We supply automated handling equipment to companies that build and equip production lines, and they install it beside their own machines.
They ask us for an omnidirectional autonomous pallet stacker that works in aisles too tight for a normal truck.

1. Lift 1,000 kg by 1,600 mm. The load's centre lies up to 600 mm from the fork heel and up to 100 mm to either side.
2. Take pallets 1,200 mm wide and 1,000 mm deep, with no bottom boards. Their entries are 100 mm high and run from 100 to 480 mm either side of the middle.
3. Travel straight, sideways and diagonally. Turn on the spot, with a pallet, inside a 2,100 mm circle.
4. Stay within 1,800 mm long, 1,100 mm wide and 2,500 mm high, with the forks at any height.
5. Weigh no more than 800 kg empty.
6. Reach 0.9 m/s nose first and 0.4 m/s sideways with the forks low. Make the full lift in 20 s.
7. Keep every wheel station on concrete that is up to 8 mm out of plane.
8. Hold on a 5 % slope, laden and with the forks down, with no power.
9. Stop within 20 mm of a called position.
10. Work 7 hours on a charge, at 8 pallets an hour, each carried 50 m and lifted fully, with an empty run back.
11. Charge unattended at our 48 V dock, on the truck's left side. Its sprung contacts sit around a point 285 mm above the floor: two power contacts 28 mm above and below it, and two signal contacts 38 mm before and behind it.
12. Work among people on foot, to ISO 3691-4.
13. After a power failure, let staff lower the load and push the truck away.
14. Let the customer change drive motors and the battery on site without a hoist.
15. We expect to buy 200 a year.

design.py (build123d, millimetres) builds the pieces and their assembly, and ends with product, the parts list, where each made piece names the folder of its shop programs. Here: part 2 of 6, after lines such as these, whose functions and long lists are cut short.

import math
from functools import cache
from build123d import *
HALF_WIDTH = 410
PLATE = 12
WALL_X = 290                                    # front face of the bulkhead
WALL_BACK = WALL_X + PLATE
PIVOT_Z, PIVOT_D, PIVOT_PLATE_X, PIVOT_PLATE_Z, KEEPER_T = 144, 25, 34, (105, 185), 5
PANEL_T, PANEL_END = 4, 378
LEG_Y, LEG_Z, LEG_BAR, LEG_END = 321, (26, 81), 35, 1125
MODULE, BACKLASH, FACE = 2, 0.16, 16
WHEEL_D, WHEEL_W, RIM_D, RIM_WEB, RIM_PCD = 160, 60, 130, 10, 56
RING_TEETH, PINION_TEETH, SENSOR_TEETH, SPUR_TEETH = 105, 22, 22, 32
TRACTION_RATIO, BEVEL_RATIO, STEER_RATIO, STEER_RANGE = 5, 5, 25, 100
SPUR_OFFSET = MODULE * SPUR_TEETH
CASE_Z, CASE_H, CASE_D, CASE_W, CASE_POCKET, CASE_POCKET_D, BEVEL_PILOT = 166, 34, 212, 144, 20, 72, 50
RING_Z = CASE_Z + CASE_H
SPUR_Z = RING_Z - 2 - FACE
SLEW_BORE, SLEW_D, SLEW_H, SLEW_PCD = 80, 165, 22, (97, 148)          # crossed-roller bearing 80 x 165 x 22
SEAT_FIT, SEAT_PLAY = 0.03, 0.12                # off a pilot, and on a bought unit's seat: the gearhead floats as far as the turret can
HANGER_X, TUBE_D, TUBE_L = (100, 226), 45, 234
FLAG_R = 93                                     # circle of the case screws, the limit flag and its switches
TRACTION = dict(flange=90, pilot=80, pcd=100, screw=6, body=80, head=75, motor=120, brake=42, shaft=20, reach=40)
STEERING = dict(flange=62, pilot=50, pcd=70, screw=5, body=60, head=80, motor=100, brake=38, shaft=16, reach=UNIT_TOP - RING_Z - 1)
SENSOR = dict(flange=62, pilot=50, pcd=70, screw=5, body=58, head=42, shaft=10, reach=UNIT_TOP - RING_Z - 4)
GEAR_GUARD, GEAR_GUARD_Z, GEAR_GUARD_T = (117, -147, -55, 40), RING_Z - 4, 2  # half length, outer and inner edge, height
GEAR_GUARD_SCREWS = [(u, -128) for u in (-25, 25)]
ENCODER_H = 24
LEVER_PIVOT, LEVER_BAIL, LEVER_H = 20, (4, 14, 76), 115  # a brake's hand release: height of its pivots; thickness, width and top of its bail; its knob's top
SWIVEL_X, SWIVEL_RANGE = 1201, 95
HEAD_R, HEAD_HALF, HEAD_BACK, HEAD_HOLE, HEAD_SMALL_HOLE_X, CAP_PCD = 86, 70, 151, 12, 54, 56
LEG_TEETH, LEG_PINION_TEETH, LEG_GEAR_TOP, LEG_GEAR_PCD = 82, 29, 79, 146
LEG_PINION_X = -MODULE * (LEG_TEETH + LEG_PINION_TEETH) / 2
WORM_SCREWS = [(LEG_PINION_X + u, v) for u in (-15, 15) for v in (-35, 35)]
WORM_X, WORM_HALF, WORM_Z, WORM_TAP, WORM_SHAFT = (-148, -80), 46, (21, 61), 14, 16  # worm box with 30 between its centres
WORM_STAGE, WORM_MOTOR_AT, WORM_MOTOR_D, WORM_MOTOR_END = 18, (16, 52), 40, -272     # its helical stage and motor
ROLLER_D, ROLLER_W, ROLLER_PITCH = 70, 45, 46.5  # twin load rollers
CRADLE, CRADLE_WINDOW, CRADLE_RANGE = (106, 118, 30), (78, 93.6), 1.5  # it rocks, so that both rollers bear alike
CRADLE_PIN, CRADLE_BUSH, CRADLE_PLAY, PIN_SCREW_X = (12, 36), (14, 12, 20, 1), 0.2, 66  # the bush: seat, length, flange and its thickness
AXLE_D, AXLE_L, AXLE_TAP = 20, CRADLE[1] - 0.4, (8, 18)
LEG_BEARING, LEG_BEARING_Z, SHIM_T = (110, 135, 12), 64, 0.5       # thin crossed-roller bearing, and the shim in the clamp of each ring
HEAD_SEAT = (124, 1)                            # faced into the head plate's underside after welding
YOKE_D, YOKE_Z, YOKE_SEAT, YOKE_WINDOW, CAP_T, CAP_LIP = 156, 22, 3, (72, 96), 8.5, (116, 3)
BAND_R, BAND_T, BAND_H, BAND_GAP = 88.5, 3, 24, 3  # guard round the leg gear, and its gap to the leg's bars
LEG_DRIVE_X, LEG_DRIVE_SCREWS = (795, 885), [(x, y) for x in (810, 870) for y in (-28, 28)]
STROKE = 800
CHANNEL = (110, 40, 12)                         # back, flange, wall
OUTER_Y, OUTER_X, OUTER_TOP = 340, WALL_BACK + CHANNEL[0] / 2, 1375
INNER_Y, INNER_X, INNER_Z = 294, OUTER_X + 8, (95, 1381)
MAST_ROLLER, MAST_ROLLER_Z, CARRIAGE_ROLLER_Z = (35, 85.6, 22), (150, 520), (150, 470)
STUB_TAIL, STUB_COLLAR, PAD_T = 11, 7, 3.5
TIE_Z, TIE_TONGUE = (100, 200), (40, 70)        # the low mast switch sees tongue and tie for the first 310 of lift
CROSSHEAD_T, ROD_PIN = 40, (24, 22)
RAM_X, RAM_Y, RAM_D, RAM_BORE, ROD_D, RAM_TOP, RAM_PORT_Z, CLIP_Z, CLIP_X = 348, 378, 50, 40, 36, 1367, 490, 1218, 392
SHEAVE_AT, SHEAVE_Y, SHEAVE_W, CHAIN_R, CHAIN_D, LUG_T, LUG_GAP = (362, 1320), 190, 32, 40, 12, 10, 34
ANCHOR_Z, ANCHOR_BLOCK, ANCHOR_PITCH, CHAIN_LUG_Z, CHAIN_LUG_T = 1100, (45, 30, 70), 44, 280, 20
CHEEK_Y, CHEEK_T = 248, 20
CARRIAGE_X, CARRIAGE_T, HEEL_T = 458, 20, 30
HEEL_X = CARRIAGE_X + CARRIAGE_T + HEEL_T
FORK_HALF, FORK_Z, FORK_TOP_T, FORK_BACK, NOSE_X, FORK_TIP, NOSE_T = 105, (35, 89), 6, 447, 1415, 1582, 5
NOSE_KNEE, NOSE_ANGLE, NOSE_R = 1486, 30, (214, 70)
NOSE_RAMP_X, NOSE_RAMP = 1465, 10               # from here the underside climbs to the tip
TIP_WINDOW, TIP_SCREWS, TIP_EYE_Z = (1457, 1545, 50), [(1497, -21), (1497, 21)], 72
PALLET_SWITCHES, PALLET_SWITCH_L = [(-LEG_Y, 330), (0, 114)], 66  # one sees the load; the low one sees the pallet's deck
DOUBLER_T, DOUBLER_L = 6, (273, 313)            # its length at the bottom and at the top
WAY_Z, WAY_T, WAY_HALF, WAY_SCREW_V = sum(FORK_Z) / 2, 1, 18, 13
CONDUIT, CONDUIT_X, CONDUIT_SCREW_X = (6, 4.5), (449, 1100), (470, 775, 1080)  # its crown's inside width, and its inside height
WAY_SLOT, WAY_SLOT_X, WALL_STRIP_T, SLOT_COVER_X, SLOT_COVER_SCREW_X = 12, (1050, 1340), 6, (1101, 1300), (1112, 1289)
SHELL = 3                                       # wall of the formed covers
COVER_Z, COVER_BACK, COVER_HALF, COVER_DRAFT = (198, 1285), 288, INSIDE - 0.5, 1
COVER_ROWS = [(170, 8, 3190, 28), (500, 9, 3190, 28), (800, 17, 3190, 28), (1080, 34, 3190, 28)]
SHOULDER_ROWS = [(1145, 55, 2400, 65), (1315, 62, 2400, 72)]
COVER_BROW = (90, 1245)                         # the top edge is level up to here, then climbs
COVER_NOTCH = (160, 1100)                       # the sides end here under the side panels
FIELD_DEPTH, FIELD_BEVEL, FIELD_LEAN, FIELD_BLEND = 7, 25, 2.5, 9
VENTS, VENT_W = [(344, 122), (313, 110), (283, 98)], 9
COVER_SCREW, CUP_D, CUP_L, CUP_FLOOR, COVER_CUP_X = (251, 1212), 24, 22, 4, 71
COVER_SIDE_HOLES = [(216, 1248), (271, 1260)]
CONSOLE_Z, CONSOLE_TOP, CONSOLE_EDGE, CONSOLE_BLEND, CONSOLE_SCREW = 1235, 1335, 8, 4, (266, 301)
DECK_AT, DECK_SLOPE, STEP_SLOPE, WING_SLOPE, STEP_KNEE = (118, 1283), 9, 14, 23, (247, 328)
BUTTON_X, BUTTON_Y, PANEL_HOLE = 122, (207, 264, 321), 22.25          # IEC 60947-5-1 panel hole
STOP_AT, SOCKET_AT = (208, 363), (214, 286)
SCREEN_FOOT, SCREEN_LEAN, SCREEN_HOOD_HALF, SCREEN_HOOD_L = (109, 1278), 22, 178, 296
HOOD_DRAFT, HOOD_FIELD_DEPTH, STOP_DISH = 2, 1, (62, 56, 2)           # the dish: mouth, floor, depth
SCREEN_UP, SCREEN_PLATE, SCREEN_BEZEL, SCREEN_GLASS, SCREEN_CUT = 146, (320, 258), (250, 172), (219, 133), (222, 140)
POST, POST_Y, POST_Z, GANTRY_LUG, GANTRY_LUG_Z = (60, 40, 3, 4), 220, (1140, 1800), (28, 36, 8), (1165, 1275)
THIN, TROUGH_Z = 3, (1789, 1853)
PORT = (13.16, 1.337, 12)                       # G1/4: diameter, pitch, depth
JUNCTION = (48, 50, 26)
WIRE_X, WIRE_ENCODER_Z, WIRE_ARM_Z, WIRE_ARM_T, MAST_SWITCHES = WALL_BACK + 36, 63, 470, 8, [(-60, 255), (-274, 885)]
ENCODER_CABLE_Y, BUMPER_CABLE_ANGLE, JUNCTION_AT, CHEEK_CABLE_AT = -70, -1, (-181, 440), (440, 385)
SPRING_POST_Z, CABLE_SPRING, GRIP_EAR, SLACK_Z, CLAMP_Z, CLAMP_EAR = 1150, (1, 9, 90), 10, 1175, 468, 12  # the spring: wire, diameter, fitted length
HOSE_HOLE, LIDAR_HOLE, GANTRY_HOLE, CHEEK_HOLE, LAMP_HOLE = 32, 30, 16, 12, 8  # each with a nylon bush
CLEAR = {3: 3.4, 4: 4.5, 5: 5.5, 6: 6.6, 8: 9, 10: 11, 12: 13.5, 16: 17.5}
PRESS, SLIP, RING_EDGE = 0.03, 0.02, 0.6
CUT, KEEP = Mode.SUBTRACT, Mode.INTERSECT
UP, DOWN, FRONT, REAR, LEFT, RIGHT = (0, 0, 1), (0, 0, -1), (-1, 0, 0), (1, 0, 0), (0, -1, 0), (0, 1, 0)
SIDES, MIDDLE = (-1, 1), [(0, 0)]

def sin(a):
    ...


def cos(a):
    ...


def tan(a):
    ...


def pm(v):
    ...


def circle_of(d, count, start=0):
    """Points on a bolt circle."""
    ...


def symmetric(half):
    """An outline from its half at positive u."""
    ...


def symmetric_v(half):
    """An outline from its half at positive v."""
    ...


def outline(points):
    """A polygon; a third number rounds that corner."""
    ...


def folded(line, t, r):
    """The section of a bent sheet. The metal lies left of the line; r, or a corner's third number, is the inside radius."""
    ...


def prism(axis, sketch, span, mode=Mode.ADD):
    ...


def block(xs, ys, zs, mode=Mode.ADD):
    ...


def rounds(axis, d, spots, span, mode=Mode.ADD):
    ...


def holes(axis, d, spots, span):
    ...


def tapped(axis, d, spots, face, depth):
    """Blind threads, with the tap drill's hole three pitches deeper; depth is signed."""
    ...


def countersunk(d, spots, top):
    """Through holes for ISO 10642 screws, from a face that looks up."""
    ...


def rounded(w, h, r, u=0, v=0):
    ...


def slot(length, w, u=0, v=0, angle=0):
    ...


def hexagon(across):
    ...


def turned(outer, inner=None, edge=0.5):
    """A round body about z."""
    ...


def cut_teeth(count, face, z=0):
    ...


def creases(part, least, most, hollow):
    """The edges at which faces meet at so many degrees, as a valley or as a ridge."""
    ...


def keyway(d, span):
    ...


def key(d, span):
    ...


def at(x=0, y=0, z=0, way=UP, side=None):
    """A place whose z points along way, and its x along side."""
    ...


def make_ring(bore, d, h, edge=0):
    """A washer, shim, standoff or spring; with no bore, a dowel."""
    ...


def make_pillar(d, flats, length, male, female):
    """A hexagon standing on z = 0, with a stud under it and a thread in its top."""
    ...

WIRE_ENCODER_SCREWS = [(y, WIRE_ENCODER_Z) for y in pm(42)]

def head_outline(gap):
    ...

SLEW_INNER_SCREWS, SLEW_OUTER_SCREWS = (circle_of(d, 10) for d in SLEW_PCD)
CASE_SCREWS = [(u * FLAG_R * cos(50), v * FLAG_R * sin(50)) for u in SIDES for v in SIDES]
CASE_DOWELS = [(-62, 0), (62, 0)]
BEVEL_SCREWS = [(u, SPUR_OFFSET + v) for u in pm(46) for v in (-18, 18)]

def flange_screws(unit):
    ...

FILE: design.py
BUSH_FLANGE, BUSH_SEAT, PULLER = 3.5, (32, 28), (8, 16)  # the last is the thread that holds the pin, and pulls it
ROCKER_TUBE = dict(outer=[(TUBE_D, TUBE_L)], inner=[BUSH_SEAT, (29, TUBE_L - 2 * BUSH_SEAT[1]), BUSH_SEAT])
ROCKER_BUSH = dict(outer=[(44, BUSH_FLANGE), (BUSH_SEAT[0] + 0.05, 26)], inner=[(PIVOT_D + 0.08, BUSH_FLANGE + 26)])
ROCKER_PIN = dict(outer=[(PIVOT_D, WALL_BACK - PIVOT_PLATE_X + 2)], edge=1)


@cache
def make_rocker_tube():
    with BuildPart() as tube:
        turned(**ROCKER_TUBE)
    return tube.part


@cache
def make_rocker_bush():
    with BuildPart() as bush:
        turned(**ROCKER_BUSH)
    return bush.part


@cache
def make_rocker_pin():
    with BuildPart() as pin:
        turned(**ROCKER_PIN)
        tapped("z", PULLER[0], MIDDLE, 0, PULLER[1])
    return pin.part


@cache
def make_gear_guard():
    """A tray under the steering gears, against fingers that come through the scanner's window."""
    (half, outer, inner, height), t = GEAR_GUARD, GEAR_GUARD_T
    with BuildPart() as guard:
        prism("y", folded(symmetric([(half, height), (half, 0)])[::-1], t, t), (outer + 2 * t + 1, inner))
        prism("x", folded([(outer, height), (outer, 0), (inner, 0)], t, t), pm(half - 2 * t - 1))
        holes("z", tip_d(RING_TEETH) + 4, MIDDLE, (0, t))
        holes("z", CLEAR[5], GEAR_GUARD_SCREWS, (0, t))
    return guard.part


@cache
def make_slew_ring(inner):
    with BuildPart() as ring:
        add(make_ring(SLEW_BORE, 122, SLEW_H, RING_EDGE) if inner else make_ring(122.1, SLEW_D, SLEW_H, RING_EDGE))
        holes("z", 5, SLEW_INNER_SCREWS if inner else SLEW_OUTER_SCREWS, (0, SLEW_H))
    return ring.part


def tip_d(teeth):
    return MODULE * (teeth + 2)


INPUT_BEARING, END_RECESS = (35, 62, 14), (28, 6)  # 6007-2RS, and the room over the output gear's screw
BEVEL_END = SPUR_Z + FACE - 0.5
INPUT_SINK = 6                                  # the bearing lies so deep in the ring gear, over its circlip
INPUT_TOP, INPUT_Z = INPUT_SINK + INPUT_BEARING[2], RING_Z + INPUT_SINK
# DIN 472 62x2 and DIN 471 35x1.5: groove, width, lug, gap, thickness
BORE_CLIP, SHAFT_CLIP = (65, -5.5, -7.3, 16, 2), (33, 3.9, 5.6, 3, 1.5)
# a groove: diameter, z of its lower flank, width
RING_GROOVE, INPUT_GROOVE = (BORE_CLIP[0], INPUT_SINK - 2.15, 2.15), (SHAFT_CLIP[0], RING_Z + INPUT_TOP - SPUR_Z, 1.6)
RING_GEAR = dict(outer=[(tip_d(RING_TEETH), FACE), (114, 2), (SLEW_BORE - 0.03, 6)], inner=[(INPUT_BEARING[1] - 0.015, INPUT_TOP), (54, FACE + 8 - INPUT_TOP)])
INPUT_GEAR = dict(outer=[(tip_d(SPUR_TEETH), FACE), (41, INPUT_Z - SPUR_Z - FACE), (INPUT_BEARING[0] + 0.015, 32)], inner=[(TRACTION["shaft"], INPUT_Z - SPUR_Z + 32)])
OUTPUT_GEAR = dict(outer=[(tip_d(SPUR_TEETH), FACE)], inner=[(20, FACE)])
STEER_PINION = dict(outer=[(tip_d(PINION_TEETH), FACE), (32, 14)], inner=[(STEERING["shaft"], FACE + 14)], set_screw=6)
SENSOR_GEAR = dict(outer=[(tip_d(SENSOR_TEETH), 10), (24, 10)], inner=[(SENSOR["shaft"], 20)], set_screw=4)
LEG_PINION = dict(outer=[(tip_d(LEG_PINION_TEETH), 10), (28, 7)], inner=[(WORM_SHAFT, 17)], set_screw=4)
RIM = dict(outer=[(RIM_D - 0.04, WHEEL_W)], inner=[(30.05, RIM_WEB), (RIM_D - 14, WHEEL_W - RIM_WEB - 6), (RIM_D - 9, 6)], edge=1)


@cache
def make_ring_gear():
    """The steering ring is also the lid of the gear case."""
    with BuildPart() as gear:
        turned(**RING_GEAR)
        holes("z", RING_GROOVE[0], MIDDLE, (RING_GROOVE[1], INPUT_SINK))
        holes("z", CLEAR[5], SLEW_INNER_SCREWS, (0, FACE + 2))
        holes("z", 10, SLEW_INNER_SCREWS, (0, 6))
        holes("z", END_RECESS[0], [(0, SPUR_OFFSET)], (0, END_RECESS[1]))
        holes("z", CLEAR[8], CASE_SCREWS, (0, FACE))
        holes("z", 6.03, CASE_DOWELS, (0, FACE))
        holes("z", 9.98, [(0, FLAG_R)], (0, FACE))
        cut_teeth(RING_TEETH, FACE)
    return gear.part


def hub_middle(outer):
    (_, face), (_, hub) = outer
    return face + hub / 2


def keyed_gear(teeth, shaft, outer, inner, set_screw=0):
    with BuildPart() as gear:
        turned(outer, inner)
        keyway(shaft, (0, inner[0][1]))
        cut_teeth(teeth, outer[0][1])
        if set_screw:
            holes("y", set_screw, [(0, hub_middle(outer))], (0, outer[1][0]))
    return gear.part


@cache
def make_input_gear():
    """Shoulder and circlip hold it in its bearing, and the gearhead's shaft plugs in."""
    floor, z, width = INPUT_GROOVE
    with BuildPart() as gear:
        add(keyed_gear(SPUR_TEETH, TRACTION["shaft"], **INPUT_GEAR))
        with Locations((0, 0, z)):
            add(make_ring(floor, INPUT_BEARING[0] + 2, width), mode=CUT)
    return gear.part


@cache
def make_output_gear():
    return keyed_gear(SPUR_TEETH, 20, **OUTPUT_GEAR)


@cache
def make_steering_pinion():
    return keyed_gear(PINION_TEETH, STEERING["shaft"], **STEER_PINION)


@cache
def make_sensor_gear():
    return keyed_gear(SENSOR_TEETH, SENSOR["shaft"], **SENSOR_GEAR)


@cache
def make_leg_pinion():
    return keyed_gear(LEG_PINION_TEETH, WORM_SHAFT, **LEG_PINION)


def case_outline():
    with BuildSketch() as sketch:
        Circle(CASE_D / 2)
        Rectangle(CASE_W, CASE_D + 1, mode=KEEP)
        fillet(sketch.vertices(), 8)
    return sketch.sketch


def case_pocket():
    return slot(SPUR_OFFSET + CASE_POCKET_D, CASE_POCKET_D, 0, SPUR_OFFSET / 2, 90)


@cache
def make_gear_case():
    with BuildPart() as case:
        prism("z", case_outline(), (0, CASE_H))
        prism("z", case_pocket(), (CASE_H - CASE_POCKET, CASE_H), CUT)
        holes("z", BEVEL_PILOT + 0.05, [(0, SPUR_OFFSET)], (0, CASE_H))
        holes("z", CLEAR[8], BEVEL_SCREWS, (0, CASE_H))
        holes("z", 14, BEVEL_SCREWS, (CASE_H - 9, CASE_H))
        tapped("z", 8, CASE_SCREWS, CASE_H, -22)
        holes("z", 5.98, CASE_DOWELS, (0, CASE_H))
    return case.part


AXLE_Z, HUB_T = WHEEL_D / 2, 11
BEVEL_TAPS, BEVEL_HALF, CROWN_WHEEL = (CASE_Z - 18, CASE_Z), 56, (36, 50)  # crown wheel and pinion are drawn as their pitch cones
CROWN_BACK = 22


@cache
def make_bevel_box():
    """Bought wheel gearbox, about the steering axis."""
    span, outer = (SPUR_OFFSET - 30, SPUR_OFFSET + 30), CROWN_WHEEL[1]
    with BuildPart() as box:
        prism("y", outline(symmetric([(BEVEL_HALF, AXLE_Z - BEVEL_HALF, BEVEL_HALF - 1), (BEVEL_HALF, CASE_Z)])), span)
        rounds("z", BEVEL_PILOT, [(0, SPUR_OFFSET)], (CASE_Z, CASE_Z + 6))
        holes("y", 78, [(0, AXLE_Z)], (0, WHEEL_W / 2 + HUB_T + 0.5))
        holes("y", 35.06, [(0, AXLE_Z)], (0, span[1] - 6))
        holes("z", 26.06, [(0, SPUR_OFFSET)], (AXLE_Z, CASE_Z + 6))
        holes("y", 2 * outer + 2, [(0, AXLE_Z)], (SPUR_OFFSET - outer / BEVEL_RATIO - 2, SPUR_OFFSET + CROWN_BACK + 0.2))
        holes("z", 8, BEVEL_SCREWS, BEVEL_TAPS)
    return box.part


@cache
def make_bevel_input():
    inner, outer = CROWN_WHEEL
    with BuildPart() as shaft:
        revolve(Plane.XZ * outline([(0, AXLE_Z + inner), *[(r / BEVEL_RATIO - 0.2, AXLE_Z + r) for r in CROWN_WHEEL], (0, AXLE_Z + outer)]), Axis.Z)
        rounds("z", 26, MIDDLE, (AXLE_Z + outer + 2, SPUR_Z))
        rounds("z", 18, MIDDLE, (AXLE_Z + outer, AXLE_Z + outer + 2))
        rounds("z", 20 - SLIP, MIDDLE, (SPUR_Z, BEVEL_END))
        key(20, (SPUR_Z, SPUR_Z + FACE - 1))
        holes("z", 8, MIDDLE, (BEVEL_END - 18, BEVEL_END))
    return shaft.part


@cache
def make_wheel_hub():
    """The gearbox's output; z = 0 is the face that the rim bears on."""
    apex, (inner, outer) = WHEEL_W / 2 - SPUR_OFFSET, CROWN_WHEEL
    with BuildPart() as hub:
        rounds("z", 30, MIDDLE, (0, 8))
        rounds("z", 76, MIDDLE, (-HUB_T, 0))
        rounds("z", 35, MIDDLE, (apex - CROWN_BACK - 1.5, -HUB_T))
        revolve(Plane.XZ * outline([(0, apex - 14), (inner, apex - 14), *[(r, apex - r / BEVEL_RATIO) for r in CROWN_WHEEL], (outer, apex - CROWN_BACK), (0, apex - CROWN_BACK)]), Axis.Z)
        holes("z", 8, circle_of(RIM_PCD, 6), (-HUB_T, 0))
    return hub.part


@cache
def make_rim():
    with BuildPart() as rim:
        turned(**RIM)
        holes("z", CLEAR[8], circle_of(RIM_PCD, 6), (0, RIM_WEB))
    return rim.part


@cache
def make_tyre():
    with BuildPart() as tyre:
        revolve(Plane.XZ * outline([(RIM_D / 2, 0), (WHEEL_D / 2, 1, 4), (WHEEL_D / 2, WHEEL_W - 1, 4), (RIM_D / 2, WHEEL_W)]), Axis.Z)
    return tyre.part


def make_gearhead(unit):
    """Also the case of the angle sensor; z = 0 is the mounting face."""
    with BuildPart() as head:
        prism("z", rounded(unit["flange"], unit["flange"], 4), (0, 8))
        rounds("z", unit["pilot"] - SEAT_FIT, MIDDLE, (-4, 0))
        rounds("z", unit["body"], MIDDLE, (8, unit["head"]))
        holes("z", CLEAR[unit["screw"]], flange_screws(unit), (0, 8))
        holes("z", unit["shaft"] + 4.06, MIDDLE, (-4, 20))
        holes("z", unit["body"] - 16, MIDDLE, (20, unit["head"] - 4))
        if "motor" in unit:
            holes("z", 18, MIDDLE, (20, unit["head"]))
    return head.part


def make_output_shaft(unit, keyed):
    """With the planet carrier, or the sensor's disc."""
    d, reach = unit["shaft"], unit["reach"]
    with BuildPart() as shaft:
        rounds("z", d - SLIP, MIDDLE, (-reach, -5))
        rounds("z", d + 4, MIDDLE, (-5, 20.2))
        rounds("z", unit["body"] - 18, MIDDLE, (20.2, unit["head"] - 6))
        if "motor" in unit:  # the sun pinion's place
            holes("z", 14.2, MIDDLE, (unit["head"] - 16, unit["head"]))
        key(d, (1 - reach, keyed - reach))
    return shaft.part


def motor_outline(unit):
    a, b = unit["body"] / 2, unit["body"] * 0.2
    return outline(symmetric([(b, -a, 3), (a, -b, 3), (a, b, 3), (b, a, 3)]))


def make_stator(unit):
    low, high = unit["head"], unit["head"] + unit["motor"]
    with BuildPart() as stator:
        prism("z", motor_outline(unit), (low, high))
        block((-unit["body"] / 2 - 12, 0), pm(10), (high - 30, high - 8))  # keyed power socket
        holes("z", unit["body"] / 2 + 1, MIDDLE, (low + 14, high - 14))
        holes("z", 14.06, MIDDLE, (low, high))
    return stator.part


def make_rotor(unit):
    low, high = unit["head"], unit["head"] + unit["motor"]
    with BuildPart() as rotor:
        rounds("z", 14, MIDDLE, (low - 15, high + unit["brake"] + 10))
        rounds("z", unit["body"] / 2, MIDDLE, (low + 14.2, high - 14.2))
    return rotor.part


def make_brake(unit):
    with BuildPart() as brake:
        prism("z", motor_outline(unit), (0, unit["brake"]))
        block((-unit["body"] / 2 - 10, 0), pm(7), (12, 28))
        holes("z", 14.4, MIDDLE, (0, unit["brake"]))
    return brake.part


@cache
def make_brake_lever():
    """The hand release, a bail over the encoder, which latches when it is pulled; z = 0 is the brake's underside."""
    (t, width, top), half = LEVER_BAIL, TRACTION["body"] / 2
    with BuildPart() as lever:
        prism("x", folded(symmetric([(half + t, LEVER_PIVOT - width / 2), (half + t, top)]), t, t), pm(width / 2))
        for s in SIDES:
            rounds("y", 10, [(0, LEVER_PIVOT)], (s * half, s * (half + t + 3)))
        rounds("z", 8, MIDDLE, (top, LEVER_H - 20))
        rounds("z", 18, MIDDLE, (LEVER_H - 20, LEVER_H))
        fillet(lever.edges().sort_by(Axis.Z)[-1], 6)
    return lever.part


@cache
def make_motor_encoder():
    with BuildPart() as encoder:
        rounds("z", 54, MIDDLE, (0, ENCODER_H))
        fillet(encoder.edges().sort_by(Axis.Z)[-1], 4)
        block((-38, 0), pm(7), (4, 18))
        holes("z", 14.4, MIDDLE, (0, 12))
    return encoder.part


@cache
def make_proximity_switch(d, length):
    """Threaded barrel; the sensing face is at z = 0."""
    with BuildPart() as switch:
        rounds("z", d, MIDDLE, (0, length - 8))
        rounds("z", d - 3, MIDDLE, (length - 8, length))
    return switch.part


# ================================================================ leg modules
LEG_BEARING_TOP = LEG_BEARING_Z + LEG_BEARING[2]
YOKE_TOP, CAP_Z, HEAD_SEAT_Z = LEG_BEARING_Z + YOKE_SEAT, LEG_BEARING_Z - CAP_LIP[1], LEG_Z[1] + HEAD_SEAT[1]
LEG_GEAR_Z, CAP_H, SPACER_H = YOKE_TOP, HEAD_SEAT_Z - SHIM_T - CAP_Z, HEAD_SEAT_Z - LEG_BEARING_TOP
LEG_GEAR_T, OUTER_SEAT = LEG_GEAR_TOP - LEG_GEAR_Z, (LEG_BEARING[1] + SLIP, LEG_BEARING_TOP + SHIM_T - LEG_GEAR_Z)
LEG_GEAR_SCREWS, PIVOT_H = circle_of(LEG_GEAR_PCD, 8, 22.5), ROLLER_D / 2 - YOKE_Z
# The yoke's slot for the cradle: half its width, and its roof, which is the cradle's stop
SLOT_HALF, SLOT_H = CRADLE[0] / 2 + CRADLE_BUSH[3] + CRADLE_PLAY, PIVOT_H + CRADLE[1] / 2 * sin(CRADLE_RANGE) + CRADLE[2] / 2 * cos(CRADLE_RANGE)
SWIVEL_CAP = dict(outer=[CAP_LIP, (LEG_BEARING[0] - SLIP, CAP_H - CAP_LIP[1]), (HEAD_HOLE - SEAT_FIT, 6)], inner=[(103, CAP_H - CAP_T), (0, CAP_T + 6)])
SWIVEL_SPACER = dict(outer=[(121, SPACER_H)], inner=[(LEG_BEARING[0] + 0.1, SPACER_H)])
LEG_GEAR = dict(outer=[(tip_d(LEG_TEETH), LEG_GEAR_T)], inner=[OUTER_SEAT, (126, LEG_GEAR_T - OUTER_SEAT[1])])
YOKE = dict(outer=[(YOKE_D, YOKE_TOP - YOKE_Z - 5), (tip_d(LEG_TEETH), 5)], inner=[(60, CAP_Z - 1 - YOKE_Z), (124, CAP_LIP[1] + 1), (LEG_BEARING[1] + SEAT_PLAY, YOKE_SEAT)])
LEG_AXLE = dict(outer=[(AXLE_D, AXLE_L)], edge=1)
CASE_ROUND_PINION = tip_d(LEG_PINION_TEETH) + 2


@cache
def make_swivel_cap():
    """Its lip draws the bearing's inner ring and the spacer up against the faced seat, as far as its shim lets it; the rollers rise into it."""
    with BuildPart() as cap:
        turned(**SWIVEL_CAP)
        holes("z", 8, circle_of(CAP_PCD, 6), (CAP_H - CAP_T, CAP_H))
    return cap.part


@cache
def make_swivel_spacer():
    with BuildPart() as spacer:
        turned(**SWIVEL_SPACER)
    return spacer.part


@cache
def make_leg_gear():
    """It sits tight on the yoke, and clamps the bearing's outer ring through a shim."""
    with BuildPart() as gear:
        turned(**LEG_GEAR)
        countersunk(4, LEG_GEAR_SCREWS, LEG_GEAR_T)
        cut_teeth(LEG_TEETH, LEG_GEAR_T)
    return gear.part


def yoke_window():
    return rounded(*YOKE_WINDOW, 8)


def yoke_slot():
    return rounded(2 * SLOT_HALF, YOKE_D + 16, 12)


@cache
def make_yoke():
    """Its two lugs hold the cradle's pins right under the bearing; its flange shields the teeth from the floor."""
    height = YOKE_TOP - YOKE_Z
    with BuildPart() as yoke:
        turned(**YOKE)
        prism("z", yoke_slot(), (0, SLOT_H), CUT)
        prism("z", yoke_window(), (0, height), CUT)
        tapped("z", 4, LEG_GEAR_SCREWS, height, -10)
        holes("x", CRADLE_PIN[0], [(0, PIVOT_H)], pm(YOKE_D))
        holes("z", 5, [(x, 0) for x in pm(PIN_SCREW_X)], (0, PIVOT_H))
    return yoke.part


def cradle_outline():
    return rounded(*CRADLE[:2], 12)


def cradle_window():
    return rounded(*CRADLE_WINDOW, 5.5)


@cache
def make_cradle():
    """A frame round both rollers, whose pins cross their axle at its own height."""
    span = pm(CRADLE[2] / 2)
    with BuildPart() as cradle:
        prism("z", cradle_outline(), span)
        prism("z", cradle_window(), span, CUT)
        holes("x", CRADLE_BUSH[0], MIDDLE, pm(CRADLE[0]))
        holes("y", AXLE_D + SEAT_FIT, MIDDLE, pm(CRADLE[1]))
    return cradle.part


@cache
def make_cradle_bush():
    """Its flange lies on z = 0."""
    seat, length, flange, t = CRADLE_BUSH
    with BuildPart() as bush:
        rounds("z", seat + 0.04, MIDDLE, (t - length, t))
        chamfer(bush.edges().sort_by(Axis.Z)[0], 0.4)
        rounds("z", flange, MIDDLE, (0, t))
        holes("z", CRADLE_PIN[0] + 0.06, MIDDLE, (-length, t))
    return bush.part


@cache
def make_cradle_pin():
    """z = 0 is its outer end, with the thread that pulls it."""
    d, length = CRADLE_PIN
    with BuildPart() as pin:
        rounds("z", d - SLIP, MIDDLE, (-length, 0))
        chamfer(pin.edges().filter_by(GeomType.CIRCLE), 0.8)
        holes("z", 6, MIDDLE, (-12, 0))
    return pin.part


@cache
def make_leg_bearing(inner):
    bore, d, h = LEG_BEARING
    return make_ring(bore, (bore + d) / 2, h, RING_EDGE) if inner else make_ring((bore + d) / 2 + 0.1, d, h, RING_EDGE)


@cache
def make_leg_axle():
    with BuildPart() as axle:
        turned(**LEG_AXLE)
        for face, way in ((0, 1), (AXLE_L, -1)):
            tapped("z", AXLE_TAP[0], MIDDLE, face, way * AXLE_TAP[1])
    return axle.part


@cache
def make_roller_core():
    """The inner rings of a load roller's two ball bearings and the sleeve between them, drawn as one."""
    with BuildPart() as core:
        rounds("y", 28, MIDDLE, pm(ROLLER_PITCH / 2 - 0.05))
        rounds("y", 33, MIDDLE, pm(ROLLER_W / 2 - 4.1))
        holes("y", AXLE_D + SEAT_FIT, MIDDLE, pm(ROLLER_PITCH))
    return core.part


@cache
def make_load_roller():
    with BuildPart() as roller:
        rounds("y", ROLLER_D, MIDDLE, pm(ROLLER_W / 2))
        fillet(roller.edges().filter_by(GeomType.CIRCLE), 3)
        holes("y", 28.06, MIDDLE, pm(ROLLER_W))
        holes("y", 33.06, MIDDLE, pm(ROLLER_W / 2 - 4))
    return roller.part


def pinion_case_outline():
    with BuildSketch() as sketch:
        add(rounded(WORM_X[1] - WORM_X[0], 2 * WORM_HALF, 6, sum(WORM_X) / 2))
        Circle(BAND_R - BAND_T, mode=CUT)
    return sketch.sketch


@cache
def make_pinion_case():
    """Spaces the worm box from the head plate and closes the mesh."""
    span = (0, LEG_Z[1] - WORM_Z[1])
    with BuildPart() as case:
        prism("z", pinion_case_outline(), span)
        holes("z", CASE_ROUND_PINION, [(LEG_PINION_X, 0)], span)
        holes("z", 8.5, WORM_SCREWS, span)
    return case.part


@cache
def make_worm_case():
    stage = (WORM_X[0] - WORM_STAGE, WORM_X[0])
    with BuildPart() as case:
        prism("z", rounded(WORM_X[1] - WORM_X[0], 2 * WORM_HALF, 6, sum(WORM_X) / 2), WORM_Z)
        prism("x", outline([(-6, WORM_Z[0] + 5, 6), (WORM_HALF - 2, WORM_Z[0] + 5, 6), (WORM_HALF - 2, 74, 16), (-6, 74, 16)]), stage)
        rounds("x", WORM_MOTOR_D, [WORM_MOTOR_AT], (WORM_MOTOR_END, stage[0]))
        holes("z", WORM_SHAFT + 4.06, [(LEG_PINION_X, 0)], (WORM_Z[0] + 4, WORM_Z[1]))
        holes("z", 8, WORM_SCREWS, (WORM_Z[1] - WORM_TAP, WORM_Z[1]))
    return case.part


@cache
def make_worm_output():
    shoulder = LEG_GEAR_TOP - LEG_PINION["inner"][0][1]
    with BuildPart() as shaft:
        rounds("z", WORM_SHAFT + 4, MIDDLE, (WORM_Z[0] + 4.2, shoulder))
        rounds("z", WORM_SHAFT - SLIP, MIDDLE, (shoulder, LEG_GEAR_TOP))
        key(WORM_SHAFT, (shoulder, LEG_GEAR_TOP - 1))
    return shaft.part


@cache
def make_leg_drive():
    length = LEG_DRIVE_X[1] - LEG_DRIVE_X[0]
    with BuildPart() as drive:
        prism("z", rounded(length, 80, 4, length / 2), (0, 34))
        block((-6, length + 6), pm(36), (14, 30))  # plugs
        holes("z", 4, [(x - LEG_DRIVE_X[0], y) for x, y in LEG_DRIVE_SCREWS], (0, 10))
    return drive.part


# ================================================================ mast
def channel(length):
    """Its back lies on y = 0 and its flanges point to +y."""
    back, flange, wall = CHANNEL
    prism("z", outline(symmetric([(back / 2, 0), (back / 2, flange), (back / 2 - wall, flange), (back / 2 - wall, wall)])), (0, length))


@cache
def make_outer_channel():
    with BuildPart() as rail:
        channel(OUTER_TOP - LEG_Z[1])
    return rail.part


def inner_channel(s):
    with BuildPart() as rail:
        channel(INNER_Z[1] - INNER_Z[0])
        holes("y", 25, [(s * (INNER_X - OUTER_X), z - INNER_Z[0]) for z in MAST_ROLLER_Z], (0, CHANNEL[2]))
    return rail.part


@cache
def make_left_channel():
    return inner_channel(-1)


@cache
def make_right_channel():
    return inner_channel(1)


@cache
def make_mast_tie():
    half, top, (width, height) = INNER_Y - CHANNEL[1], TIE_Z[1] - TIE_Z[0], TIE_TONGUE
    left, right = (MAST_SWITCHES[0][0] + v for v in pm(width / 2))
    with BuildPart() as tie:
        prism("z", outline([(-half, 0), (half, 0), (half, top), (right, top, 10), (right, top + height, 4), (left, top + height, 4), (left, top, 10), (-half, top)]), (0, PLATE))
    return tie.part


@cache
def make_crosshead():
    """About the cylinders' plane."""
    front, back = (INNER_X + v - RAM_X for v in pm(CHANNEL[0] / 2))
    with BuildPart() as head:
        prism("z", outline(symmetric_v([(back - 18, 125, 10), (back, 145, 10), (back, 324, 4), (38, 332, 14), (34, RAM_Y + 35, 33),
                                        (front + 2, RAM_Y + 35, 33), (front, 300)])), (0, CROSSHEAD_T))
        holes("z", ROD_PIN[0], [(0, y) for y in pm(RAM_Y)], (0, CROSSHEAD_T))
        holes("x", 8, [(y, ROD_PIN[1] / 2) for y in pm(RAM_Y)], (0, back))  # set screws
    return head.part


PAD_SEAT = (20, 8)
ROLLER_STUB = dict(outer=[(24.8, STUB_TAIL), (45, STUB_COLLAR), (MAST_ROLLER[0] + 0.02, MAST_ROLLER[2])], inner=[(0, STUB_TAIL + STUB_COLLAR + MAST_ROLLER[2] - PAD_SEAT[1]), PAD_SEAT])
THRUST_PAD = dict(outer=[(PAD_SEAT[0] + 0.08, PAD_SEAT[1]), (44, PAD_T)])
SHEAVE_BEARING, SHEAVE_FLANGE = (25, 52, 15), (88, 4)  # 6205-2RS
SHEAVE_SEAT = (SHEAVE_BEARING[1] - 0.02, SHEAVE_BEARING[2])
SHEAVE = dict(outer=[SHEAVE_FLANGE, (2 * CHAIN_R - CHAIN_D, SHEAVE_W - 2 * SHEAVE_FLANGE[1]), SHEAVE_FLANGE], inner=[SHEAVE_SEAT, (46, SHEAVE_W - 2 * SHEAVE_SEAT[1]), SHEAVE_SEAT])
SHEAVE_PIN_L, SHEAVE_TAP, PULLEY_TAP = LUG_GAP + 2 * LUG_T, (10, 22), (8, 15)
PULLEY_R, PULLEY_W, PULLEY_FLANGE, SHOULDER_L = 36, 11.5, (84, 2.5), 12   # the fork cable's own track beside the left chain
KEEPER_GAP, KEEPER_HALF, KEEPER_FOOT = 2, 52, 16  # the cable keeper's gap to the flanges, half its width, and its ends' height over the axis

CABLE_PULLEY = dict(outer=[PULLEY_FLANGE, (2 * PULLEY_R - 5.4, PULLEY_W - 2 * PULLEY_FLANGE[1]), PULLEY_FLANGE], inner=[(10.1, PULLEY_W)])
PULLEY_Y = SHEAVE_PIN_L / 2 + 5 + SHOULDER_L / 2 - SHEAVE_Y
SHEAVE_PIN = dict(outer=[(32, 5), (SHEAVE_BEARING[0] - 0.01, SHEAVE_PIN_L - 0.5)])


@cache
def make_roller_stub():
    with BuildPart() as stub:
        turned(**ROLLER_STUB)
    return stub.part


@cache
def make_thrust_pad():
    with BuildPart() as pad:
        turned(**THRUST_PAD)
    return pad.part


@cache
def make_sheave_lug():
    with BuildPart() as lug:
        prism("z", outline(symmetric([(28, -30, 26), (36, INNER_Z[1] - SHEAVE_AT[1])])), (0, LUG_T))
        holes("z", SHEAVE_BEARING[0] + PRESS, MIDDLE, (0, LUG_T))
    return lug.part


@cache
def make_sheave():
    with BuildPart() as sheave:
        turned(**SHEAVE)
    return sheave.part


@cache
def make_sheave_pin():
    with BuildPart() as pin:
        turned(**SHEAVE_PIN)
        tapped("z", SHEAVE_TAP[0], MIDDLE, SHEAVE_PIN_L + 4.5, -SHEAVE_TAP[1])
        tapped("z", PULLEY_TAP[0], MIDDLE, 0, PULLEY_TAP[1])
    return pin.part


@cache
def make_cable_pulley():
    with BuildPart() as pulley:
        turned(**CABLE_PULLEY)
    return pulley.part


@cache
def make_cable_keeper():
    """Hangs from the crosshead round the pulley's top, too close for a slack cable to leave the groove."""
    with BuildPart() as keeper:
        block(pm(KEEPER_HALF), (KEEPER_FOOT, INNER_Z[1] - SHEAVE_AT[1]), (0, PLATE))
        holes("z", PULLEY_FLANGE[0] + 2 * KEEPER_GAP, MIDDLE, (0, PLATE))
    return keeper.part


FORK_CABLE_D, SPRING_EYE = 5, 4                 # the spring's loops lie in a groove and an eye of this size
SPRING_X, GRIP_Z = SHEAVE_AT[0] - PULLEY_R - GRIP_EAR, SPRING_POST_Z + CABLE_SPRING[2]
CLAMP_X = SHEAVE_AT[0] + PULLEY_R + FORK_CABLE_D  # the cable clamp's back


@cache
def make_spring_post():
    reach = SPRING_X - WALL_BACK
    with BuildPart() as post:
        turned([(6, reach - 1), (SPRING_EYE, 2), (6, 2.5)], edge=0.3)
        add(make_pillar(6, 10, 5, 10, 0))
    return post.part


@cache
def make_cable_spring():
    """As it is fitted, from the post's axis up to the grip's eye; its coils are drawn as a tube."""
    wire, d, length = CABLE_SPRING
    loop = (d - wire) / 2
    low, high = loop - (SPRING_EYE + wire) / 2, length - (SPRING_EYE - wire) / 2 - loop + 0.15
    with BuildPart() as spring:
        rounds("z", d, MIDDLE, (low + 2.5, high - 2.5))
        holes("z", d - 2 * wire, MIDDLE, (low, high))
        with Locations(at(0, 0, low, REAR), at(0, 0, high, REAR)):
            Torus(loop, wire / 2)
    return spring.part


@cache
def make_cable_grip():
    """About the cable; z = 0 is its eye's height."""
    with BuildPart() as grip:
        rounds("z", 2 * FORK_CABLE_D, MIDDLE, (-4, 24))
        prism("y", outline([(0, -4), (0, 16), (-GRIP_EAR - 4, 4, 4), (-GRIP_EAR - 4, -4, 4)]), pm(1))
        holes("z", FORK_CABLE_D, MIDDLE, (-4, 24))
        holes("y", SPRING_EYE, [(-GRIP_EAR, 0)], pm(1))
    return grip.part


@cache
def make_cable_clamp():
    """About its screw."""
    with BuildPart() as clamp:
        rounds("y", 2 * FORK_CABLE_D, [(CLAMP_EAR, FORK_CABLE_D)], pm(6))
        prism("z", outline(symmetric_v([(CLAMP_EAR, 6), (-6, 6, 5)])), (0, 2))
        holes("y", FORK_CABLE_D, [(CLAMP_EAR, FORK_CABLE_D)], pm(6))
        holes("z", CLEAR[6], MIDDLE, (0, 2))
    return clamp.part


@cache
def make_pulley_screw():
    """ISO 7379; its shoulder seats on z = 0."""
    with BuildPart() as screw:
        rounds("z", 8, MIDDLE, (-13, 0))
        rounds("z", 9.97, MIDDLE, (0, SHOULDER_L))
        rounds("z", 16, MIDDLE, (SHOULDER_L, SHOULDER_L + 7))
        prism("z", hexagon(5), (SHOULDER_L + 3, SHOULDER_L + 7), CUT)
    return screw.part


ANCHOR_X = (SHEAVE_AT[0] - CHAIN_R, SHEAVE_AT[0] + CHAIN_R)


@cache
def make_anchor_block():
    depth, height, length = ANCHOR_BLOCK
    with BuildPart() as anchor:
        block((0, depth), pm(length / 2), (0, height))
        holes("z", CLEAR[16], [(ANCHOR_X[0] - WALL_BACK, 0)], (0, height))
        tapped("x", 12, [(y, height / 2) for y in pm(ANCHOR_PITCH / 2)], 0, 24)
    return anchor.part


@cache
def make_chain_anchor():
    """Clevis bolt M16; z = 0 is the underside of what it passes through."""
    with BuildPart() as anchor:
        rounds("z", 16, MIDDLE, (-36, 50))
        prism("y", outline(symmetric([(9, 50), (9, 82, 8)])), pm(11))
    return anchor.part


PISTON_Z, PISTON_H, PORT_X, ADAPTOR_L = RAM_PORT_Z + 12 - LEG_Z[1], 30, WALL_BACK + 4, 46


@cache
def make_cylinder():
    top = RAM_TOP - LEG_Z[1]
    with BuildPart() as barrel:
        turned([(RAM_D, top - 36), (RAM_D - 1.5, 1), (RAM_D, 35)])
        rounds("z", 10, MIDDLE, (-10, 0))
        rounds("x", 19, [(0, RAM_PORT_Z - LEG_Z[1])], (PORT_X - RAM_X, 0))  # G1/4 port with hose-burst valve
        holes("x", PORT[0], [(0, RAM_PORT_Z - LEG_Z[1])], (PORT_X - RAM_X, PORT_X - RAM_X + PORT[2]))
        holes("z", RAM_BORE, MIDDLE, (PISTON_Z, PISTON_Z + PISTON_H + STROKE))
        holes("z", RAM_BORE - 8, MIDDLE, (20, PISTON_Z))
        holes("z", ROD_D + 0.06, MIDDLE, (PISTON_Z, top))
    return barrel.part


@cache
def make_port_adaptor():
    """Seals on z = 0 and brings its hexagon out in front of the bulkhead."""
    with BuildPart() as adaptor:
        rounds("z", PORT[0], MIDDLE, (1 - PORT[2], ADAPTOR_L))
        rounds("z", 19, MIDDLE, (0, 22))
        prism("z", hexagon(19), (22, 34))
        holes("z", 5, MIDDLE, (1 - PORT[2], ADAPTOR_L))
    return adaptor.part


@cache
def make_piston_rod():
    top = INNER_Z[1] - LEG_Z[1]
    with BuildPart() as rod:
        rounds("z", RAM_BORE - 0.06, MIDDLE, (PISTON_Z, PISTON_Z + PISTON_H))
        rounds("z", ROD_D, MIDDLE, (PISTON_Z, top))
        rounds("z", ROD_PIN[0] - 0.1, MIDDLE, (top, top + ROD_PIN[1]))
        chamfer(rod.edges().sort_by(Axis.Z)[-1], 1.5)
    return rod.part


CLIP_BLOCK, CLIP_EAR = (25, RAM_Y - OUTER_Y - 2), 4


@cache
def make_clip_block():
    with BuildPart() as pillar:
        block(pm(CLIP_BLOCK[0] / 2), pm(CLIP_BLOCK[0] / 2), (0, CLIP_BLOCK[1]))
        tapped("z", 6, MIDDLE, CLIP_BLOCK[1], -14)
    return pillar.part


@cache
def make_cylinder_clip():
    with BuildPart() as clip:
        rounds("z", RAM_D + 4, MIDDLE, pm(13))
        prism("y", rounded(40, 26, 3, CLIP_X - RAM_X - 10), pm(CLIP_EAR / 2))
        holes("z", RAM_D, MIDDLE, pm(13))
        holes("y", CLEAR[6], [(CLIP_X - RAM_X, 0)], pm(CLIP_EAR))
    return clip.part


@cache
def make_wire_encoder():
    with BuildPart() as encoder:
        prism("z", rounded(56, 56, 6), (0, 44))
        rounds("y", 10, [(0, WIRE_X - WALL_BACK)], (28, 40))
        rounds("x", 12, [(0, 30)], (-34, -28))
        prism("z", slot(2 * WIRE_ENCODER_SCREWS[1][0] + 12, 16), (0, 3))
        holes("z", CLEAR[4], [(y, 0) for y, _ in WIRE_ENCODER_SCREWS], (0, 3))
    return encoder.part


# ================================================================ carriage and forks
FORK_OUTER = LEG_Y + FORK_HALF


@cache
def make_carriage_plate():
    with BuildPart() as plate:
        foot = [(FORK_OUTER, FORK_Z[1]), (FORK_OUTER, 105, 20), (FORK_OUTER - 8, 135, 20)]  # covers the fork's outer wall
        prism("z", outline(symmetric(foot + [(FORK_OUTER - 8, 340, 30), (336, 518, 24)])), (0, CARRIAGE_T))
        prism("z", rounded(300, 280, 30, 0, 305), (0, CARRIAGE_T), CUT)
        holes("z", 19, PALLET_SWITCHES, (0, CARRIAGE_T))
        tapped("z", 4, [(JUNCTION_AT[0], JUNCTION_AT[1] + v) for _, v in device_ears(JUNCTION)], 0, 10)
        tapped("z", 6, [(PULLEY_Y + CLAMP_EAR, CLAMP_Z)], 0, 12)
    return plate.part


@cache
def make_heel_plate():
    tongue = LEG_Y - FORK_HALF - DOUBLER_T - 0.8  # between the inner walls' doublers
    with BuildPart() as plate:
        prism("z", outline(symmetric([(tongue, FORK_Z[0]), (tongue, FORK_Z[1]), (FORK_OUTER, FORK_Z[1]), (FORK_OUTER, 340, 30), (342, 526, 30)])), (0, HEEL_T))
        prism("z", rounded(440, 310, 30, 0, 305), (0, HEEL_T), CUT)
        holes("z", 18, PALLET_SWITCHES, (0, HEEL_T))
    return plate.part


@cache
def make_carriage_cheek():
    front, (low, high) = INNER_X - 37, CARRIAGE_ROLLER_Z
    with BuildPart() as cheek:
        prism("z", outline([(front, low - 45, 25), (CARRIAGE_X, low - 45), (CARRIAGE_X, high + 40), (front, high + 40, 25)]), (0, CHEEK_T))
        holes("z", 25, [(INNER_X, z) for z in CARRIAGE_ROLLER_Z], (0, CHEEK_T))
        holes("z", CHEEK_HOLE, [CHEEK_CABLE_AT], (0, CHEEK_T))
    return cheek.part


@cache
def make_chain_lug():
    with BuildPart() as lug:
        prism("z", outline(symmetric_v([(CARRIAGE_X - ANCHOR_X[1], 24), (-24, 22, 18)])), (0, CHAIN_LUG_T))
        holes("z", CLEAR[16], MIDDLE, (0, CHAIN_LUG_T))
    return lug.part


@cache
def make_wire_arm():
    """Pulls the draw wire, which so reads the forks' own height."""
    with BuildPart() as arm:
        prism("z", outline(symmetric_v([(CARRIAGE_X - WIRE_X, 16), (-8, 8, 6)])), (0, WIRE_ARM_T))
        holes("z", 4, MIDDLE, (0, WIRE_ARM_T))
    return arm.part


def nose_line():
    """Half of the round nose about the swivel axis, tip first."""
    tip = FORK_HALF - (FORK_TIP - NOSE_KNEE) * tan(NOSE_ANGLE)
    return [(FORK_TIP - SWIVEL_X, tip, NOSE_R[1]), (NOSE_KNEE - SWIVEL_X, FORK_HALF, NOSE_R[0])]


def tip_window(more):
    back, front, half = TIP_WINDOW
    return outline(symmetric_v([(front - SWIVEL_X + more, half + more, 44 + more), (back - SWIVEL_X - more, half + more, 8 + more)]))


@cache
def make_fork_top():
    with BuildPart() as top:
        prism("z", outline(symmetric_v(nose_line() + [(HEEL_X - SWIVEL_X, FORK_HALF)])), (0, FORK_TOP_T))
        prism("z", head_outline(7), (0, FORK_TOP_T), CUT)
        prism("z", tip_window(0), (0, FORK_TOP_T), CUT)
    return top.part


@cache
def make_fork_wall():
    with BuildPart() as wall:
        block((0, NOSE_X - FORK_BACK), (0, FORK_Z[1] - FORK_Z[0]), (0, PLATE))
    return wall.part


CONDUIT_SCREWS, SLOT_COVER_SCREWS = ([(x, v) for x in row for v in pm(WAY_SCREW_V)] for row in (CONDUIT_SCREW_X, SLOT_COVER_SCREW_X))


def way_slot(gap):
    return slot(WAY_SLOT_X[1] - WAY_SLOT_X[0] - 2 * gap, WAY_SLOT - 2 * gap, sum(WAY_SLOT_X) / 2)


@cache
def make_inner_wall():
    """About its middle line; z = 0 is its inside face, which takes the cable way."""
    with BuildPart() as wall:
        block((FORK_BACK, NOSE_X), [z - WAY_Z for z in FORK_Z], (-PLATE, 0))
        prism("z", way_slot(0), (-PLATE, 0), CUT)
        tapped("z", 4, CONDUIT_SCREWS + SLOT_COVER_SCREWS, 0, -7)
    return wall.part


@cache
def make_wall_strip():
    # Shuts the slot's outer half and is ground flush, in place of a groove
    with BuildPart() as strip:
        prism("z", way_slot(0.2), (0, WALL_STRIP_T))
    return strip.part


@cache
def make_slot_cover():
    """Screwed over the cable, and thin enough to pass the leg's band."""
    with BuildPart() as cover:
        prism("z", rounded(SLOT_COVER_X[1] - SLOT_COVER_X[0], 2 * WAY_HALF, 2, sum(SLOT_COVER_X) / 2), (0, WAY_T))
        holes("z", CLEAR[4], SLOT_COVER_SCREWS, (0, WAY_T))
    return cover.part


@cache
def make_heel_doubler():
    """Widens each wall where its 1.5 kN m pass into the carriage; welded through, with fillets of 8 all round."""
    height = FORK_Z[1] - FORK_Z[0]
    with BuildPart() as doubler:
        prism("z", outline([(0, 0), (DOUBLER_L[0], 0), (DOUBLER_L[1], height), (0, height)]), (0, DOUBLER_T))
    return doubler.part


@cache
def make_conduit():
    """A top-hat cover, screwed on after welding and coating, over the cable as it comes with its plug."""
    crown, height = CONDUIT
    with BuildPart() as conduit:
        prism("x", folded(symmetric([(-WAY_HALF, 0), (-crown / 2 - height, 0), (-crown / 2, height)]), WAY_T, WAY_T), CONDUIT_X)
        holes("z", CLEAR[4], CONDUIT_SCREWS, (0, WAY_T))
    return conduit.part


@cache
def make_fork_nose():
    """Its skin is trimmed to the climbing underside before it gets its thickness, so that the edge is square."""
    half, start = nose_line() + [(NOSE_X - SWIVEL_X, FORK_HALF)], NOSE_RAMP_X - SWIVEL_X
    with BuildPart(mode=Mode.PRIVATE) as form:
        prism("z", outline(symmetric_v(half)), FORK_Z)
        trim([Plane((start, 0, FORK_Z[0]), z_dir=(sin(NOSE_RAMP), 0, -cos(NOSE_RAMP)))], 0)
    skin = Shell([face for face in form.faces() if abs(face.normal_at().Z) < 0.01 and face.normal_at().X > -0.5])
    with BuildPart() as nose:
        add(Solid.thicken(skin, -NOSE_T))
        holes("x", 12, [(0, TIP_EYE_Z)], (FORK_TIP - SWIVEL_X - 10, FORK_TIP))
    return nose.part


@cache
def make_heel_cheek():
    with BuildPart() as cheek:
        prism("z", outline([(FORK_BACK + 2, 30, 4), (HEEL_X - 10, 30, 4), (HEEL_X - 3, 82), (FORK_BACK - 2, 86)]), (0, PANEL_T))
    return cheek.part


@cache
def make_tip_plate():
    with BuildPart() as plate:
        prism("z", tip_window(6), (0, THIN))
        holes("z", CLEAR[3], [(x - SWIVEL_X, y) for x, y in TIP_SCREWS], (0, THIN))
        holes("z", 4.5, [(1473 - SWIVEL_X, y) for y in pm(41)], (0, THIN))
        holes("z", 3, [(1465 - SWIVEL_X, 41)], (0, THIN))
    return plate.part


@cache
def make_tip_guard():
    with BuildPart() as guard:
        prism("z", folded([(-22, -70), (THIN, -70), (THIN, 14)], THIN, THIN), (42, 86))
        holes("x", 12, [(0, TIP_EYE_Z)], (0, THIN))
    return guard.part


@cache
def make_tip_sensor():
    with BuildPart() as sensor:
        prism("z", rounded(44, 54, 4, 12), (-24, 0))
        rounds("x", 12, [(0, TIP_EYE_Z + THIN - FORK_Z[1])], (34, 44))
        holes("z", 3, [(0, y) for _, y in TIP_SCREWS], (-8, 0))
    return sensor.part


# ================================================================ cover
def plan(nose, crown_r, corner_r, inset):
    """The cover from above: a crowned nose, round corners, and sides that open to the rear by their draft."""
    rear = COVER_BACK + 14
    half = lambda x: COVER_HALF - inset - (COVER_BACK - x) * tan(COVER_DRAFT)
    with BuildSketch() as sketch:
        with Locations((nose + crown_r, 0)):
            Circle(crown_r - inset)
        add(outline(symmetric_v([(rear, half(rear)), (-20, half(-20))])), mode=KEEP)
        fillet(sketch.vertices().group_by(Axis.X)[0], corner_r - inset)
    return sketch.sketch


def cover_loft(rows, inset, ruled=False):
    with BuildPart() as body:
        loft([Pos(0, 0, z) * plan(*row, inset).face() for z, *row in rows], ruled=ruled)
    return body.part


@cache
def cover_form(inset):
    """The cover as a solid, so far under its outer face, and longer than it is trimmed."""
    crease = lambda row: (row[0] - 0.2 * inset, *row[1:])
    low, high = COVER_ROWS[:-1] + [crease(COVER_ROWS[-1])], [crease(SHOULDER_ROWS[0]), SHOULDER_ROWS[1]]
    floor = [(z, nose + FIELD_DEPTH, *r) for z, nose, *r in COVER_ROWS + [(1220, 46, *COVER_ROWS[-1][2:])]]
    mouth = Plane((11 + inset / cos(FIELD_BEVEL), 0, 403), x_dir=RIGHT, z_dir=(cos(FIELD_LEAN), 0, -sin(FIELD_LEAN)))
    shield = outline([(0, -14, 720), (186, 22, 44), (224, 400, 3000), (246, 790, 40), (-246, 790, 40), (-224, 400, 3000), (-186, 22, 44)])
    with BuildPart() as field:
        loft([mouth.offset(depth) * Face(shield.wire().offset_2d(-depth / tan(FIELD_BEVEL))) for depth in (-20, 14)], ruled=True)
        add(cover_loft(floor, inset), mode=CUT)
    with BuildPart() as form:
        add(cover_loft(low, inset))
        add(cover_loft(low[-1:] + high, inset, True))
        add(field.part, mode=CUT)
        fillet(creases(form.part, 25, 40, True), FIELD_BLEND + inset)
        fillet([edge for edge in creases(form.part, 25, 40, False) if (edge @ 0.5).Z < COVER_ROWS[-1][0]], FIELD_BLEND + SHELL - inset)
    return form.part


NOTCH_R = 12


def cover_side():
    """The trimmed edge, seen from the side."""
    return outline([(0, COVER_Z[0]), (COVER_NOTCH[0], COVER_Z[0]), (*COVER_NOTCH, NOTCH_R), (COVER_BACK, COVER_NOTCH[1]),
                    (COVER_BACK, COVER_Z[1]), COVER_BROW, (0, COVER_BROW[1])])


@cache
def make_cover():
    with BuildPart() as cover:
        add(cover_form(0))
        add(cover_form(SHELL), mode=CUT)
        prism("y", cover_side(), pm(HALF_WIDTH), KEEP)
        for z, length in VENTS:
            prism("x", slot(length, VENT_W, 0, z), (0, 30), CUT)
        holes("x", CUP_D, [(y, COVER_SCREW[1]) for y in pm(COVER_SCREW[0])], (50, 90))
        holes("y", 7, COVER_SIDE_HOLES, pm(HALF_WIDTH))
    return cover.part


SCREW_CUP = dict(outer=[(CUP_D - 0.06, CUP_L)], inner=[(CLEAR[6], CUP_FLOOR), (19, CUP_L - CUP_FLOOR)])
COVER_POST = (16, WALL_X - COVER_CUP_X - CUP_L)


@cache
def make_screw_cup():
    with BuildPart() as cup:
        turned(**SCREW_CUP)
    return cup.part


@cache
def make_cover_post():
    with BuildPart() as post:
        rounds("z", COVER_POST[0], MIDDLE, (0, COVER_POST[1]))
        tapped("z", 8, MIDDLE, 0, 18)
        tapped("z", 6, MIDDLE, COVER_POST[1], -14)
    return post.part


# ================================================================ console
def facet(point, rise_x, fall_y=0):
    """A face of the console that climbs to the rear, and falls toward +y, by these angles."""
    return Plane(point, z_dir=(-tan(rise_x), tan(fall_y), 1))


def on_facet(plane, x, y):
    n, o = plane.z_dir, plane.origin
    return at(x, y, o.Z - (n.X * (x - o.X) + n.Y * (y - o.Y)) / n.Z, n, Vector(n.Z, 0, -n.X))


DECK = facet((DECK_AT[0], 0, DECK_AT[1]), DECK_SLOPE)
STEP = facet((STEP_KNEE[0], 0, CONSOLE_TOP), STEP_SLOPE)
WINGS = {s: facet((STEP_KNEE[0], s * STEP_KNEE[1], CONSOLE_TOP), STEP_SLOPE, s * WING_SLOPE) for s in SIDES}
SCREEN = Plane((SCREEN_FOOT[0] + SCREEN_UP * sin(SCREEN_LEAN), 0, SCREEN_FOOT[1] + SCREEN_UP * cos(SCREEN_LEAN)), x_dir=LEFT, z_dir=(-cos(SCREEN_LEAN), 0, sin(SCREEN_LEAN)))
BUTTONS = {s: [on_facet(DECK, BUTTON_X, s * y) for y in BUTTON_Y] for s in SIDES}
STOPS = [on_facet(WINGS[s], STOP_AT[0], s * STOP_AT[1]) * Pos(Z=-STOP_DISH[2]) for s in SIDES]
HOOD_SIDES = {s: Plane((0, s * SCREEN_HOOD_HALF, SCREEN_FOOT[1]), x_dir=REAR, z_dir=(0, s * cos(HOOD_DRAFT), sin(HOOD_DRAFT))) for s in SIDES}
SOCKET = on_facet(STEP, *SOCKET_AT)
POST_NOTCH = (WALL_X - POST[0] - 3, POST[1] + 6, 6)  # front edge, width, corner radius


def trim(planes, inset):
    for plane in planes:
        split(bisect_by=plane.offset(-inset), keep=Keep.BOTTOM)
